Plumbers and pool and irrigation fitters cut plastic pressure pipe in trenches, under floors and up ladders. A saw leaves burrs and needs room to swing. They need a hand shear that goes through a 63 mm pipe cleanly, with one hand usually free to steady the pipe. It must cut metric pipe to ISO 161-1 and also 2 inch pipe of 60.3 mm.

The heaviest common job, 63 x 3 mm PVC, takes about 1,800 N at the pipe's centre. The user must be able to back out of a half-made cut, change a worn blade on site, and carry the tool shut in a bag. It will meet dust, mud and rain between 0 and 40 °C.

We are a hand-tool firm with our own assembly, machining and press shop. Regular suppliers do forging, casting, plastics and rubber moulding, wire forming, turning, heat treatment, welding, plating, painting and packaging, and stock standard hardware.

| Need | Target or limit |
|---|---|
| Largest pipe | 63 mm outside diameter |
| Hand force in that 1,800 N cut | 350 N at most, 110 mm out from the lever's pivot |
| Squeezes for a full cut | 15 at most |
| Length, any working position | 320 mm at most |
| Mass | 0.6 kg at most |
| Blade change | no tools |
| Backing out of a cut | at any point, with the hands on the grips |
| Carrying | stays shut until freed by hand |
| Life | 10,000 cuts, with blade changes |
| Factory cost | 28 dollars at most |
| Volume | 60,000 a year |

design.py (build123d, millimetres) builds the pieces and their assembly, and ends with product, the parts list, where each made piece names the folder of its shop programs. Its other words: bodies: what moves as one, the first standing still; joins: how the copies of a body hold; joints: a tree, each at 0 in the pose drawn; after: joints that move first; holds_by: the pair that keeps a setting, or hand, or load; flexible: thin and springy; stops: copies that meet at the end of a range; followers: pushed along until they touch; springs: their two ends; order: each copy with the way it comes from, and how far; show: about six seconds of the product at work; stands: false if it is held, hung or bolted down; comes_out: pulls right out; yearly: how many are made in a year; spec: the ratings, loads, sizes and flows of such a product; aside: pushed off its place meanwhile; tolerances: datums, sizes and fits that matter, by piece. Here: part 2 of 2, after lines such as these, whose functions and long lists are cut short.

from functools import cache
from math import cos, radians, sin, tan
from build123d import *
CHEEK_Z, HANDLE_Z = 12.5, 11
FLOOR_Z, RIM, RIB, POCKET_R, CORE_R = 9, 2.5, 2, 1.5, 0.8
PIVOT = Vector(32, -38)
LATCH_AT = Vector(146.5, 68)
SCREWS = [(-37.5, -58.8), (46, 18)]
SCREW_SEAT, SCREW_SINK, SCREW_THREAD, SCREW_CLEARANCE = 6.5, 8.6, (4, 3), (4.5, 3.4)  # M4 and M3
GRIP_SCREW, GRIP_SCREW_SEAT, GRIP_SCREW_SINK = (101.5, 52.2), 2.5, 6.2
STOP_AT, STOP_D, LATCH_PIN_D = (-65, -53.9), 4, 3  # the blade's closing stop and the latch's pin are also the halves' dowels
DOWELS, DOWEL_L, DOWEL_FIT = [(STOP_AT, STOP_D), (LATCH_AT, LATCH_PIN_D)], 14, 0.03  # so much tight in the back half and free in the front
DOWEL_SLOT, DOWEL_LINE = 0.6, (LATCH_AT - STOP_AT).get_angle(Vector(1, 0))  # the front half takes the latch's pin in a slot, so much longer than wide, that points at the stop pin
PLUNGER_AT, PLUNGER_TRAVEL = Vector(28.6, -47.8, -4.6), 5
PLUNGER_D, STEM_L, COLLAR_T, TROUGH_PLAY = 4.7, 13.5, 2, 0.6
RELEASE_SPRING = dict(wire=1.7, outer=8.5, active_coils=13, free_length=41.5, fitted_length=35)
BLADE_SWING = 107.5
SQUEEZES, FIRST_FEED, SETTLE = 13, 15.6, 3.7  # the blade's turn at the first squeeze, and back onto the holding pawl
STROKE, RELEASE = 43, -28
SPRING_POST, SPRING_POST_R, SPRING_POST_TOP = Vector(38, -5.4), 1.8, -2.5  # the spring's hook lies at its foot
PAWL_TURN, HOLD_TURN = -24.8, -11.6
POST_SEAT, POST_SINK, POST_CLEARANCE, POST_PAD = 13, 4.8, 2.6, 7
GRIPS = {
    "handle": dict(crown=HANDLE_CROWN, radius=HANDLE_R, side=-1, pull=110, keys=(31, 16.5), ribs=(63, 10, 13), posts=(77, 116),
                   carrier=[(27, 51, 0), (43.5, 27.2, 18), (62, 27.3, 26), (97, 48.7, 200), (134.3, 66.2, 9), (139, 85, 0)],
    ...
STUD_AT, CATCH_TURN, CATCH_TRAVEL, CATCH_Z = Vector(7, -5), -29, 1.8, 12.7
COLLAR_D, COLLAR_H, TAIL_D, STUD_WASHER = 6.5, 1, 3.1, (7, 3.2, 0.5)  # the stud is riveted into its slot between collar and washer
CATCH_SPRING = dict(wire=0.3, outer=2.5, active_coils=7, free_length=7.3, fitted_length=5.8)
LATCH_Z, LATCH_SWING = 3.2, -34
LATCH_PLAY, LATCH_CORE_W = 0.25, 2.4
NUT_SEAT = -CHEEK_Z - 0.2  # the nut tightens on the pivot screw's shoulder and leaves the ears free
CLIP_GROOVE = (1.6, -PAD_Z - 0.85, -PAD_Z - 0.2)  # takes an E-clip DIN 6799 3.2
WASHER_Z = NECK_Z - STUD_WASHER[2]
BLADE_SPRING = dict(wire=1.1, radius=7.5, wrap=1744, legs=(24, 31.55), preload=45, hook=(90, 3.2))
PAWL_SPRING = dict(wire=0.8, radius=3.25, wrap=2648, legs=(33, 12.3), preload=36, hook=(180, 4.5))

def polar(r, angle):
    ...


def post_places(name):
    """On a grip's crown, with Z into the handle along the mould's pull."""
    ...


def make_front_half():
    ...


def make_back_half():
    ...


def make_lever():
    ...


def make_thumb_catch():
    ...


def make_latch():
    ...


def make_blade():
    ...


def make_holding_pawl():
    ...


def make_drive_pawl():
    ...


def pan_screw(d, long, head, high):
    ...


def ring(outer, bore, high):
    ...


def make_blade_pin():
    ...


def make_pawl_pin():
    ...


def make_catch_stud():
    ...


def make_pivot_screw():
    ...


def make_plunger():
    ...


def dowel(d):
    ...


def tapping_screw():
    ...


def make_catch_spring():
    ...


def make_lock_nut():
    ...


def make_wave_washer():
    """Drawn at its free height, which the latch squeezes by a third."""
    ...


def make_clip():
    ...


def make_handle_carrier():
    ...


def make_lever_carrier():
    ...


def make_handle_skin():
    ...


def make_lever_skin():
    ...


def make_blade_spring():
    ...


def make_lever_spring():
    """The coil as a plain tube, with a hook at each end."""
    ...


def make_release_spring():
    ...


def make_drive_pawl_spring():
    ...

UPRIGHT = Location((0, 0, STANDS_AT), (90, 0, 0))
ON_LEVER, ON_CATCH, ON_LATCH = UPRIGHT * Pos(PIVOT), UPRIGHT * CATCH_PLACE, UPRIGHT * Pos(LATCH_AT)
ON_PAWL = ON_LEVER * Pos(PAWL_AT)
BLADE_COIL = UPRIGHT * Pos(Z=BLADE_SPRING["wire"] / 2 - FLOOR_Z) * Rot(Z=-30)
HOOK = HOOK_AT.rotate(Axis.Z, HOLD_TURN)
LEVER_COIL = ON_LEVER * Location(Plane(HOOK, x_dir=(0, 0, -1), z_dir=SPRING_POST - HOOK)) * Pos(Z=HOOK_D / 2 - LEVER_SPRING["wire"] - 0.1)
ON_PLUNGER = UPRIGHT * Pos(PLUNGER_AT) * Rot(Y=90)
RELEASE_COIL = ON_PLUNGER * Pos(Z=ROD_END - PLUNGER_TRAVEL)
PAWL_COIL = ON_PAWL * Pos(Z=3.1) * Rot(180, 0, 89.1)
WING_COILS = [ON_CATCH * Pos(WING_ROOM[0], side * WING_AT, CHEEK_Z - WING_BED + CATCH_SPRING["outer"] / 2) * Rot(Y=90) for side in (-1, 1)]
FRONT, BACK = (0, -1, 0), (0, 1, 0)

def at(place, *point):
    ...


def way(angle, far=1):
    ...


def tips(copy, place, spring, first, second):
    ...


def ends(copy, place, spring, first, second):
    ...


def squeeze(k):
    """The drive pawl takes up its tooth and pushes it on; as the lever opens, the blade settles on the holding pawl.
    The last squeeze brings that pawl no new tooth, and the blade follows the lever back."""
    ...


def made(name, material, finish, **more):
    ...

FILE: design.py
if __name__ == "__main__":
    body_screw, grip_screw, catch_spring = pan_screw(4, 16, 8, 3.1), tapping_screw(), make_catch_spring()
    assembly = Compound(children=[
        UPRIGHT * make_back_half(),  # Back half-1
        UPRIGHT * make_front_half(),  # Front half-1
        *[UPRIGHT * Pos(*spot, SCREW_SEAT) * body_screw for spot in SCREWS],  # Body screw
        UPRIGHT * Pos(*GRIP_SCREW, GRIP_SCREW_SEAT) * pan_screw(3, 8, 5.6, 2.4),  # Handle screw-1
        UPRIGHT * make_handle_carrier(),  # Handle carrier-1
        UPRIGHT * make_handle_skin(),  # Handle skin-1
        *[UPRIGHT * place * Pos(Z=POST_SEAT) * grip_screw for place in post_places("handle")],  # Grip screw
        UPRIGHT * Pos(*STOP_AT, -DOWEL_L / 2) * dowel(STOP_D),  # Stop pin-1
        UPRIGHT * make_blade(),  # Blade-1
        UPRIGHT * make_blade_pin(),  # Blade pin-1
        BLADE_COIL * make_blade_spring(),  # Blade spring-1
        ON_CATCH * Pos(Z=CATCH_Z) * make_thumb_catch(),  # Thumb catch-1
        ON_CATCH * make_catch_stud(),  # Catch stud-1
        ON_CATCH * Pos(Z=WASHER_Z) * ring(*STUD_WASHER),  # Stud washer-1
        *[place * catch_spring for place in WING_COILS],  # Catch spring
        ON_LEVER * make_lever(),  # Lever-1
        ON_LEVER * make_lever_carrier(),  # Lever carrier-1
        ON_LEVER * make_lever_skin(),  # Lever skin-1
        ON_LEVER * make_pivot_screw(),  # Pivot screw-1
        ON_LEVER * Pos(Z=NUT_SEAT - 0.8) * ring(9, 4.3, 0.8),  # Washer-1
        ON_LEVER * Pos(Z=NUT_SEAT - 0.8) * Rot(X=180) * make_lock_nut(),  # Lock nut-1
        LEVER_COIL * make_lever_spring(),  # Lever spring-1
        ON_LEVER * Rot(Z=HOLD_TURN) * make_holding_pawl(),  # Holding pawl-1
        ON_PLUNGER * make_plunger(),  # Plunger-1
        RELEASE_COIL * make_release_spring(),  # Release spring-1
        ON_PAWL * Rot(Z=PAWL_TURN) * make_drive_pawl(),  # Drive pawl-1
        PAWL_COIL * make_drive_pawl_spring(),  # Drive pawl spring-1
        ON_PAWL * make_pawl_pin(),  # Pawl pin-1
        ON_PAWL * Pos(Z=CLIP_GROOVE[1]) * Rot(Z=-45) * make_clip(),  # Clip-1
        ON_LATCH * Pos(Z=LATCH_PLAY) * make_latch(),  # Latch-1
        ON_LATCH * Pos(Z=-DOWEL_L / 2) * dowel(LATCH_PIN_D),  # Latch pin-1
        ON_LATCH * Pos(Z=-LATCH_Z - LATCH_PLAY) * make_wave_washer(),  # Wave washer-1
    ])

GREY, BLACK, RED = "#3b3d35 paint", "#1c1c1b plastic", "#d8381e plastic"
product = {
    "name": "Ratcheting plastic pipe shear, 63 mm",
    "yearly": 60000,

    "pieces": {
        **made("Back half", "aluminium A380", GREY),
        **made("Front half", "aluminium A380", GREY),
        **made("Lever", "aluminium A380", GREY),
        **made("Blade", "tool steel O1", "#55574a paint"),
        **made("Drive pawl", "steel C45", "blackened steel"),
        **made("Holding pawl", "steel C45", "blackened steel"),
        **made("Blade pin", "case-hardening steel 16MnCr5", "nickel"),
        **made("Pawl pin", "alloy steel 42CrMo4", "nickel"),
        **made("Pivot screw", "alloy steel 42CrMo4", "blackened steel"),
        **made("Catch stud", "cold-heading steel C10C", "nickel", set=True),
        **made("Plunger", "cold-heading steel C10C", "zinc steel"),
        **made("Blade spring", "spring steel", "blackened steel"),
        **made("Lever spring", "spring steel", "blackened steel"),
        **made("Release spring", "spring steel", "blackened steel"),
        **made("Drive pawl spring", "spring steel", "blackened steel"),
        **made("Catch spring", "stainless steel 304", "stainless steel"),
        **made("Thumb catch", "PA6", "#c0302a plastic"),
        **made("Latch", "PA6-GF30", BLACK),
        **made("Handle carrier", "ABS", RED),
        **made("Lever carrier", "ABS", RED, set=True),
        **made("Handle skin", "TPE", BLACK),
        **made("Lever skin", "TPE", BLACK),
        "Body screw": {"bought": "ISO7045 M4x16", "finish": "brass"},  # brass-plated steel with a thread-locking patch, as is the handle screw
        "Handle screw": {"bought": "ISO7045 M3x8", "finish": "brass"},
        "Grip screw": {"bought": "TAPPING 2.2x9.5", "finish": "blackened steel"},
        "Stud washer": {"bought": "ISO7089 M3"},
        "Washer": {"bought": "ISO7089 M4"},
        "Lock nut": {"bought": "ISO10511 M4"},
        "Clip": {"bought": "DIN6799 3.2"},
        "Latch pin": {"bought": "ISO2338 3x14"},
        "Stop pin": {"bought": "ISO2338 4x14"},
        "Wave washer": {"bought": "light spring washer with one wave, 3.2 x 10 x 0.15, 1.25 high, 17 N/mm", "material": "stainless spring steel 301", "finish": "stainless steel", "flexible": True}},
    "bodies": {
        "frame": ["Back half-1"],
        "lever": ["Lever-1", "Lever carrier-1", "Lever skin-1", "Pawl pin-1", "Clip-1", "Drive pawl spring-1"],
        "blade": ["Blade-1"], "drive pawl": ["Drive pawl-1"], "holding pawl": ["Holding pawl-1"], "plunger": ["Plunger-1"],
        "catch": ["Thumb catch-1", "Catch stud-1", "Stud washer-1"], "blade pin": ["Blade pin-1"], "latch": ["Latch-1"]},
    "joins": [["Handle skin-1", "Handle carrier-1", "overmould"], ["Lever skin-1", "Lever carrier-1", "overmould"],
              ["Lever carrier-1", "Lever-1", "stake"], ["Catch stud-1", "Stud washer-1", "stake"],
              ["Latch pin-1", "Back half-1", "press"], ["Stop pin-1", "Back half-1", "press"],
              ["Catch stud-1", "Thumb catch-1", "press"]],  # the stud is knurled and drawn plain
    "joints": [
        {"name": "blade", "type": "hinge", "on": "frame", "moves": "blade", "at": at(UPRIGHT), "axis": FRONT, "range": [0, BLADE_SWING],
         "holds_by": ["Holding pawl-1", "Blade-1"]},  # fed by the lever through the drive pawl, and lifted out once its pin is drawn
        {"name": "lever", "type": "hinge", "on": "frame", "moves": "lever", "at": at(ON_LEVER), "axis": FRONT, "range": [RELEASE, STROKE]},
        {"name": "drive pawl", "type": "hinge", "on": "lever", "moves": "drive pawl", "at": at(ON_PAWL), "axis": FRONT, "range": [-85, 3.5]},  # a finger could fold it further back
        {"name": "holding pawl", "type": "hinge", "on": "frame", "moves": "holding pawl", "at": at(ON_LEVER), "axis": FRONT, "range": [-16, 14.5]},
        {"name": "plunger", "type": "slide", "on": "frame", "moves": "plunger", "at": at(ON_PLUNGER, 0, 0, -STEM_L), "axis": way(180), "range": [0, PLUNGER_TRAVEL]},
        {"name": "catch", "type": "slide", "on": "frame", "moves": "catch", "at": at(ON_CATCH, 0, 0, CHEEK_Z), "axis": way(CATCH_TURN), "range": [0, CATCH_TRAVEL]},
        {"name": "blade pin", "type": "slide", "on": "frame", "moves": "blade pin", "at": at(UPRIGHT), "axis": BACK, "range": [0, 36], "comes_out": True,
         "after": {"catch": CATCH_TRAVEL}, "holds_by": ["Thumb catch-1", "Blade pin-1"]},
        {"name": "latch", "type": "hinge", "on": "frame", "moves": "latch", "at": at(ON_LATCH), "axis": FRONT, "range": [LATCH_SWING, 0],
         "holds_by": ["Wave washer-1", "Latch-1"]}],  # swung in while the lever is shut, its hook drops behind the lever's lip and keeps it there
    "stops": [{"joint": "lever", "at": STROKE, "between": ["Lever-1", "Front half-1"]}, {"joint": "lever", "at": RELEASE, "between": ["Lever-1", "Front half-1"]},
              {"joint": "blade", "at": 0, "between": ["Blade-1", "Back half-1"]}, {"joint": "blade", "at": BLADE_SWING, "between": ["Blade-1", "Stop pin-1"]},
              *[{"joint": "plunger", "at": end, "between": ["Plunger-1", "Back half-1"]} for end in (0, PLUNGER_TRAVEL)],
              {"joint": "catch", "at": 0, "between": ["Thumb catch-1", "Front half-1"]}, {"joint": "catch", "at": CATCH_TRAVEL, "between": ["Catch stud-1", "Front half-1"]},
              {"joint": "latch", "at": 0, "between": ["Latch-1", "Back half-1"]}, {"joint": "latch", "at": LATCH_SWING, "between": ["Latch-1", "Back half-1"]}],
    "followers": [{"joint": "drive pawl", "between": ["Drive pawl-1", "Blade-1"], "toward": 1},
                  {"joint": "holding pawl", "between": ["Holding pawl-1", "Blade-1", "Lever-1", "Back half-1"], "toward": 1},
                  {"joint": "plunger", "between": ["Plunger-1", "Lever-1"], "toward": -1}],
    "springs": [tips("Blade spring-1", BLADE_COIL, BLADE_SPRING, "frame", "blade"),
                tips("Drive pawl spring-1", PAWL_COIL, PAWL_SPRING, "lever", "drive pawl"),
                {"copy": "Lever spring-1", "from": ["holding pawl", at(ON_LEVER, *HOOK)], "to": ["lever", at(ON_LEVER, *SPRING_POST)]},
                ends("Release spring-1", RELEASE_COIL, RELEASE_SPRING, "frame", "plunger"),
                *[ends(f"Catch spring-{k}", place, CATCH_SPRING, "catch", "frame") for k, place in enumerate(WING_COILS, 1)]],
    "order": [
        *[{"group": f"{name} grip", "steps": [{"put": [f"{name.title()} carrier-1"]}, {"put": [f"{name.title()} skin-1"], "from": way(grip["pull"]), "travel": 25}]}
          for name, grip in GRIPS.items()],
        {"group": "drive", "steps": [{"put": ["Drive pawl-1"]}, {"put": ["Drive pawl spring-1"], "from": way(-38), "travel": 30}]},
        {"group": "hold", "steps": [{"put": ["Holding pawl-1"]}, {"put": ["Lever spring-1"], "from": way(0), "travel": 10}]},  # hooked on in the hand with a quarter turn
        {"group": "lever", "steps": [{"put": ["Lever-1"]}, {"put": ["@lever grip"], "from": way(GRIPS["lever"]["pull"]), "travel": 25},
                                     {"put": ["@hold"], "from": way(90), "travel": 35},  # a hollow slave pin carries the pawl and leads the pivot screw in
                                     {"put": ["@drive"], "from": way(90), "travel": 35},
                                     {"put": ["Pawl pin-1"], "from": FRONT, "travel": 30}, {"put": ["Clip-1"], "from": way(135), "travel": 15}]},
        {"group": "release", "steps": [{"put": ["Plunger-1"]}, {"put": ["Release spring-1"], "from": way(180), "travel": 35}]},
        {"group": "front", "steps": [{"put": ["Front half-1"]}, {"put": ["Catch stud-1"], "from": FRONT, "travel": 15}, {"put": ["Stud washer-1"], "from": BACK, "travel": 15},
                                     {"put": ["Catch spring-1", "Catch spring-2"], "from": FRONT, "travel": 10}, {"put": ["Thumb catch-1"], "from": FRONT, "travel": 20}]},
        {"put": ["Back half-1"]},
        {"put": ["Blade spring-1", "Latch pin-1", "Stop pin-1"], "from": FRONT, "travel": 25},
        {"put": ["@release"], "from": FRONT, "travel": 20},  # squeezed in pliers, it then stays in its trough by itself
        {"put": ["Wave washer-1"], "from": FRONT, "travel": 15},
        {"put": ["Latch-1"], "from": FRONT, "travel": 15},
        {"put": ["@lever"], "from": FRONT, "travel": 30},
        {"put": ["@front"], "from": FRONT, "travel": 30},
        {"put": ["Body screw-1", "Body screw-2", "Handle screw-1"], "from": FRONT, "travel": 40},
        {"put": ["Pivot screw-1"], "from": FRONT, "travel": 40},
        {"put": ["Washer-1"], "from": BACK, "travel": 12},
        {"put": ["Lock nut-1"], "from": BACK, "travel": 12},
        {"put": ["@handle grip"], "from": way(GRIPS["handle"]["pull"]), "travel": 25},
        {"put": ["Grip screw-1", "Grip screw-2"], "from": way(GRIPS["handle"]["pull"], -1), "travel": 20},
        {"put": ["Blade-1"], "path": [way(164, 14), way(120, 110)]},
        {"put": ["Blade pin-1"], "from": BACK, "travel": 40, "aside": {copy: way(CATCH_TURN, 1.5) for copy in ("Thumb catch-1", "Catch stud-1", "Stud washer-1")}}],
    "show": [*[step for k in range(SQUEEZES) for step in squeeze(k)],
             {"move": {"lever": RELEASE}, "seconds": 0.4}, {"move": {"blade": 0}, "seconds": 0.4}, {"move": {"lever": 0}, "seconds": 0.3}],
    "stands": False,
    # Both pivots' bores are placed from the parting face and the dowels, so that their pins pass through any two halves
    "tolerances": {name: {"datums": [(SCREWS[0][0], SCREWS[0][1] - SCREW_SINK / 2, 0), (*STOP_AT, side * DOWEL_L / 2),
                                     tuple(LATCH_AT + (*polar((LATCH_PIN_D + side * DOWEL_FIT) / 2, DOWEL_LINE + 90), side * DOWEL_L / 2))],
                          "features": [{"at": (x, y, side * FLOOR_Z), "size": "H7", "position": zone} for x, y, zone in ((0, 0, 0.05), (PIVOT.X, PIVOT.Y, 0.1))]}
                   for name, side in (("Front half", 1), ("Back half", -1))},
    "spec": {"size": [272, None, 153], "grams": 540,
             "loads": [{"joint": "lever", "newtons": 350}, {"joint": "blade", "newton_metres": 83}, {"joint": "blade pin", "newtons": 150}]},
}
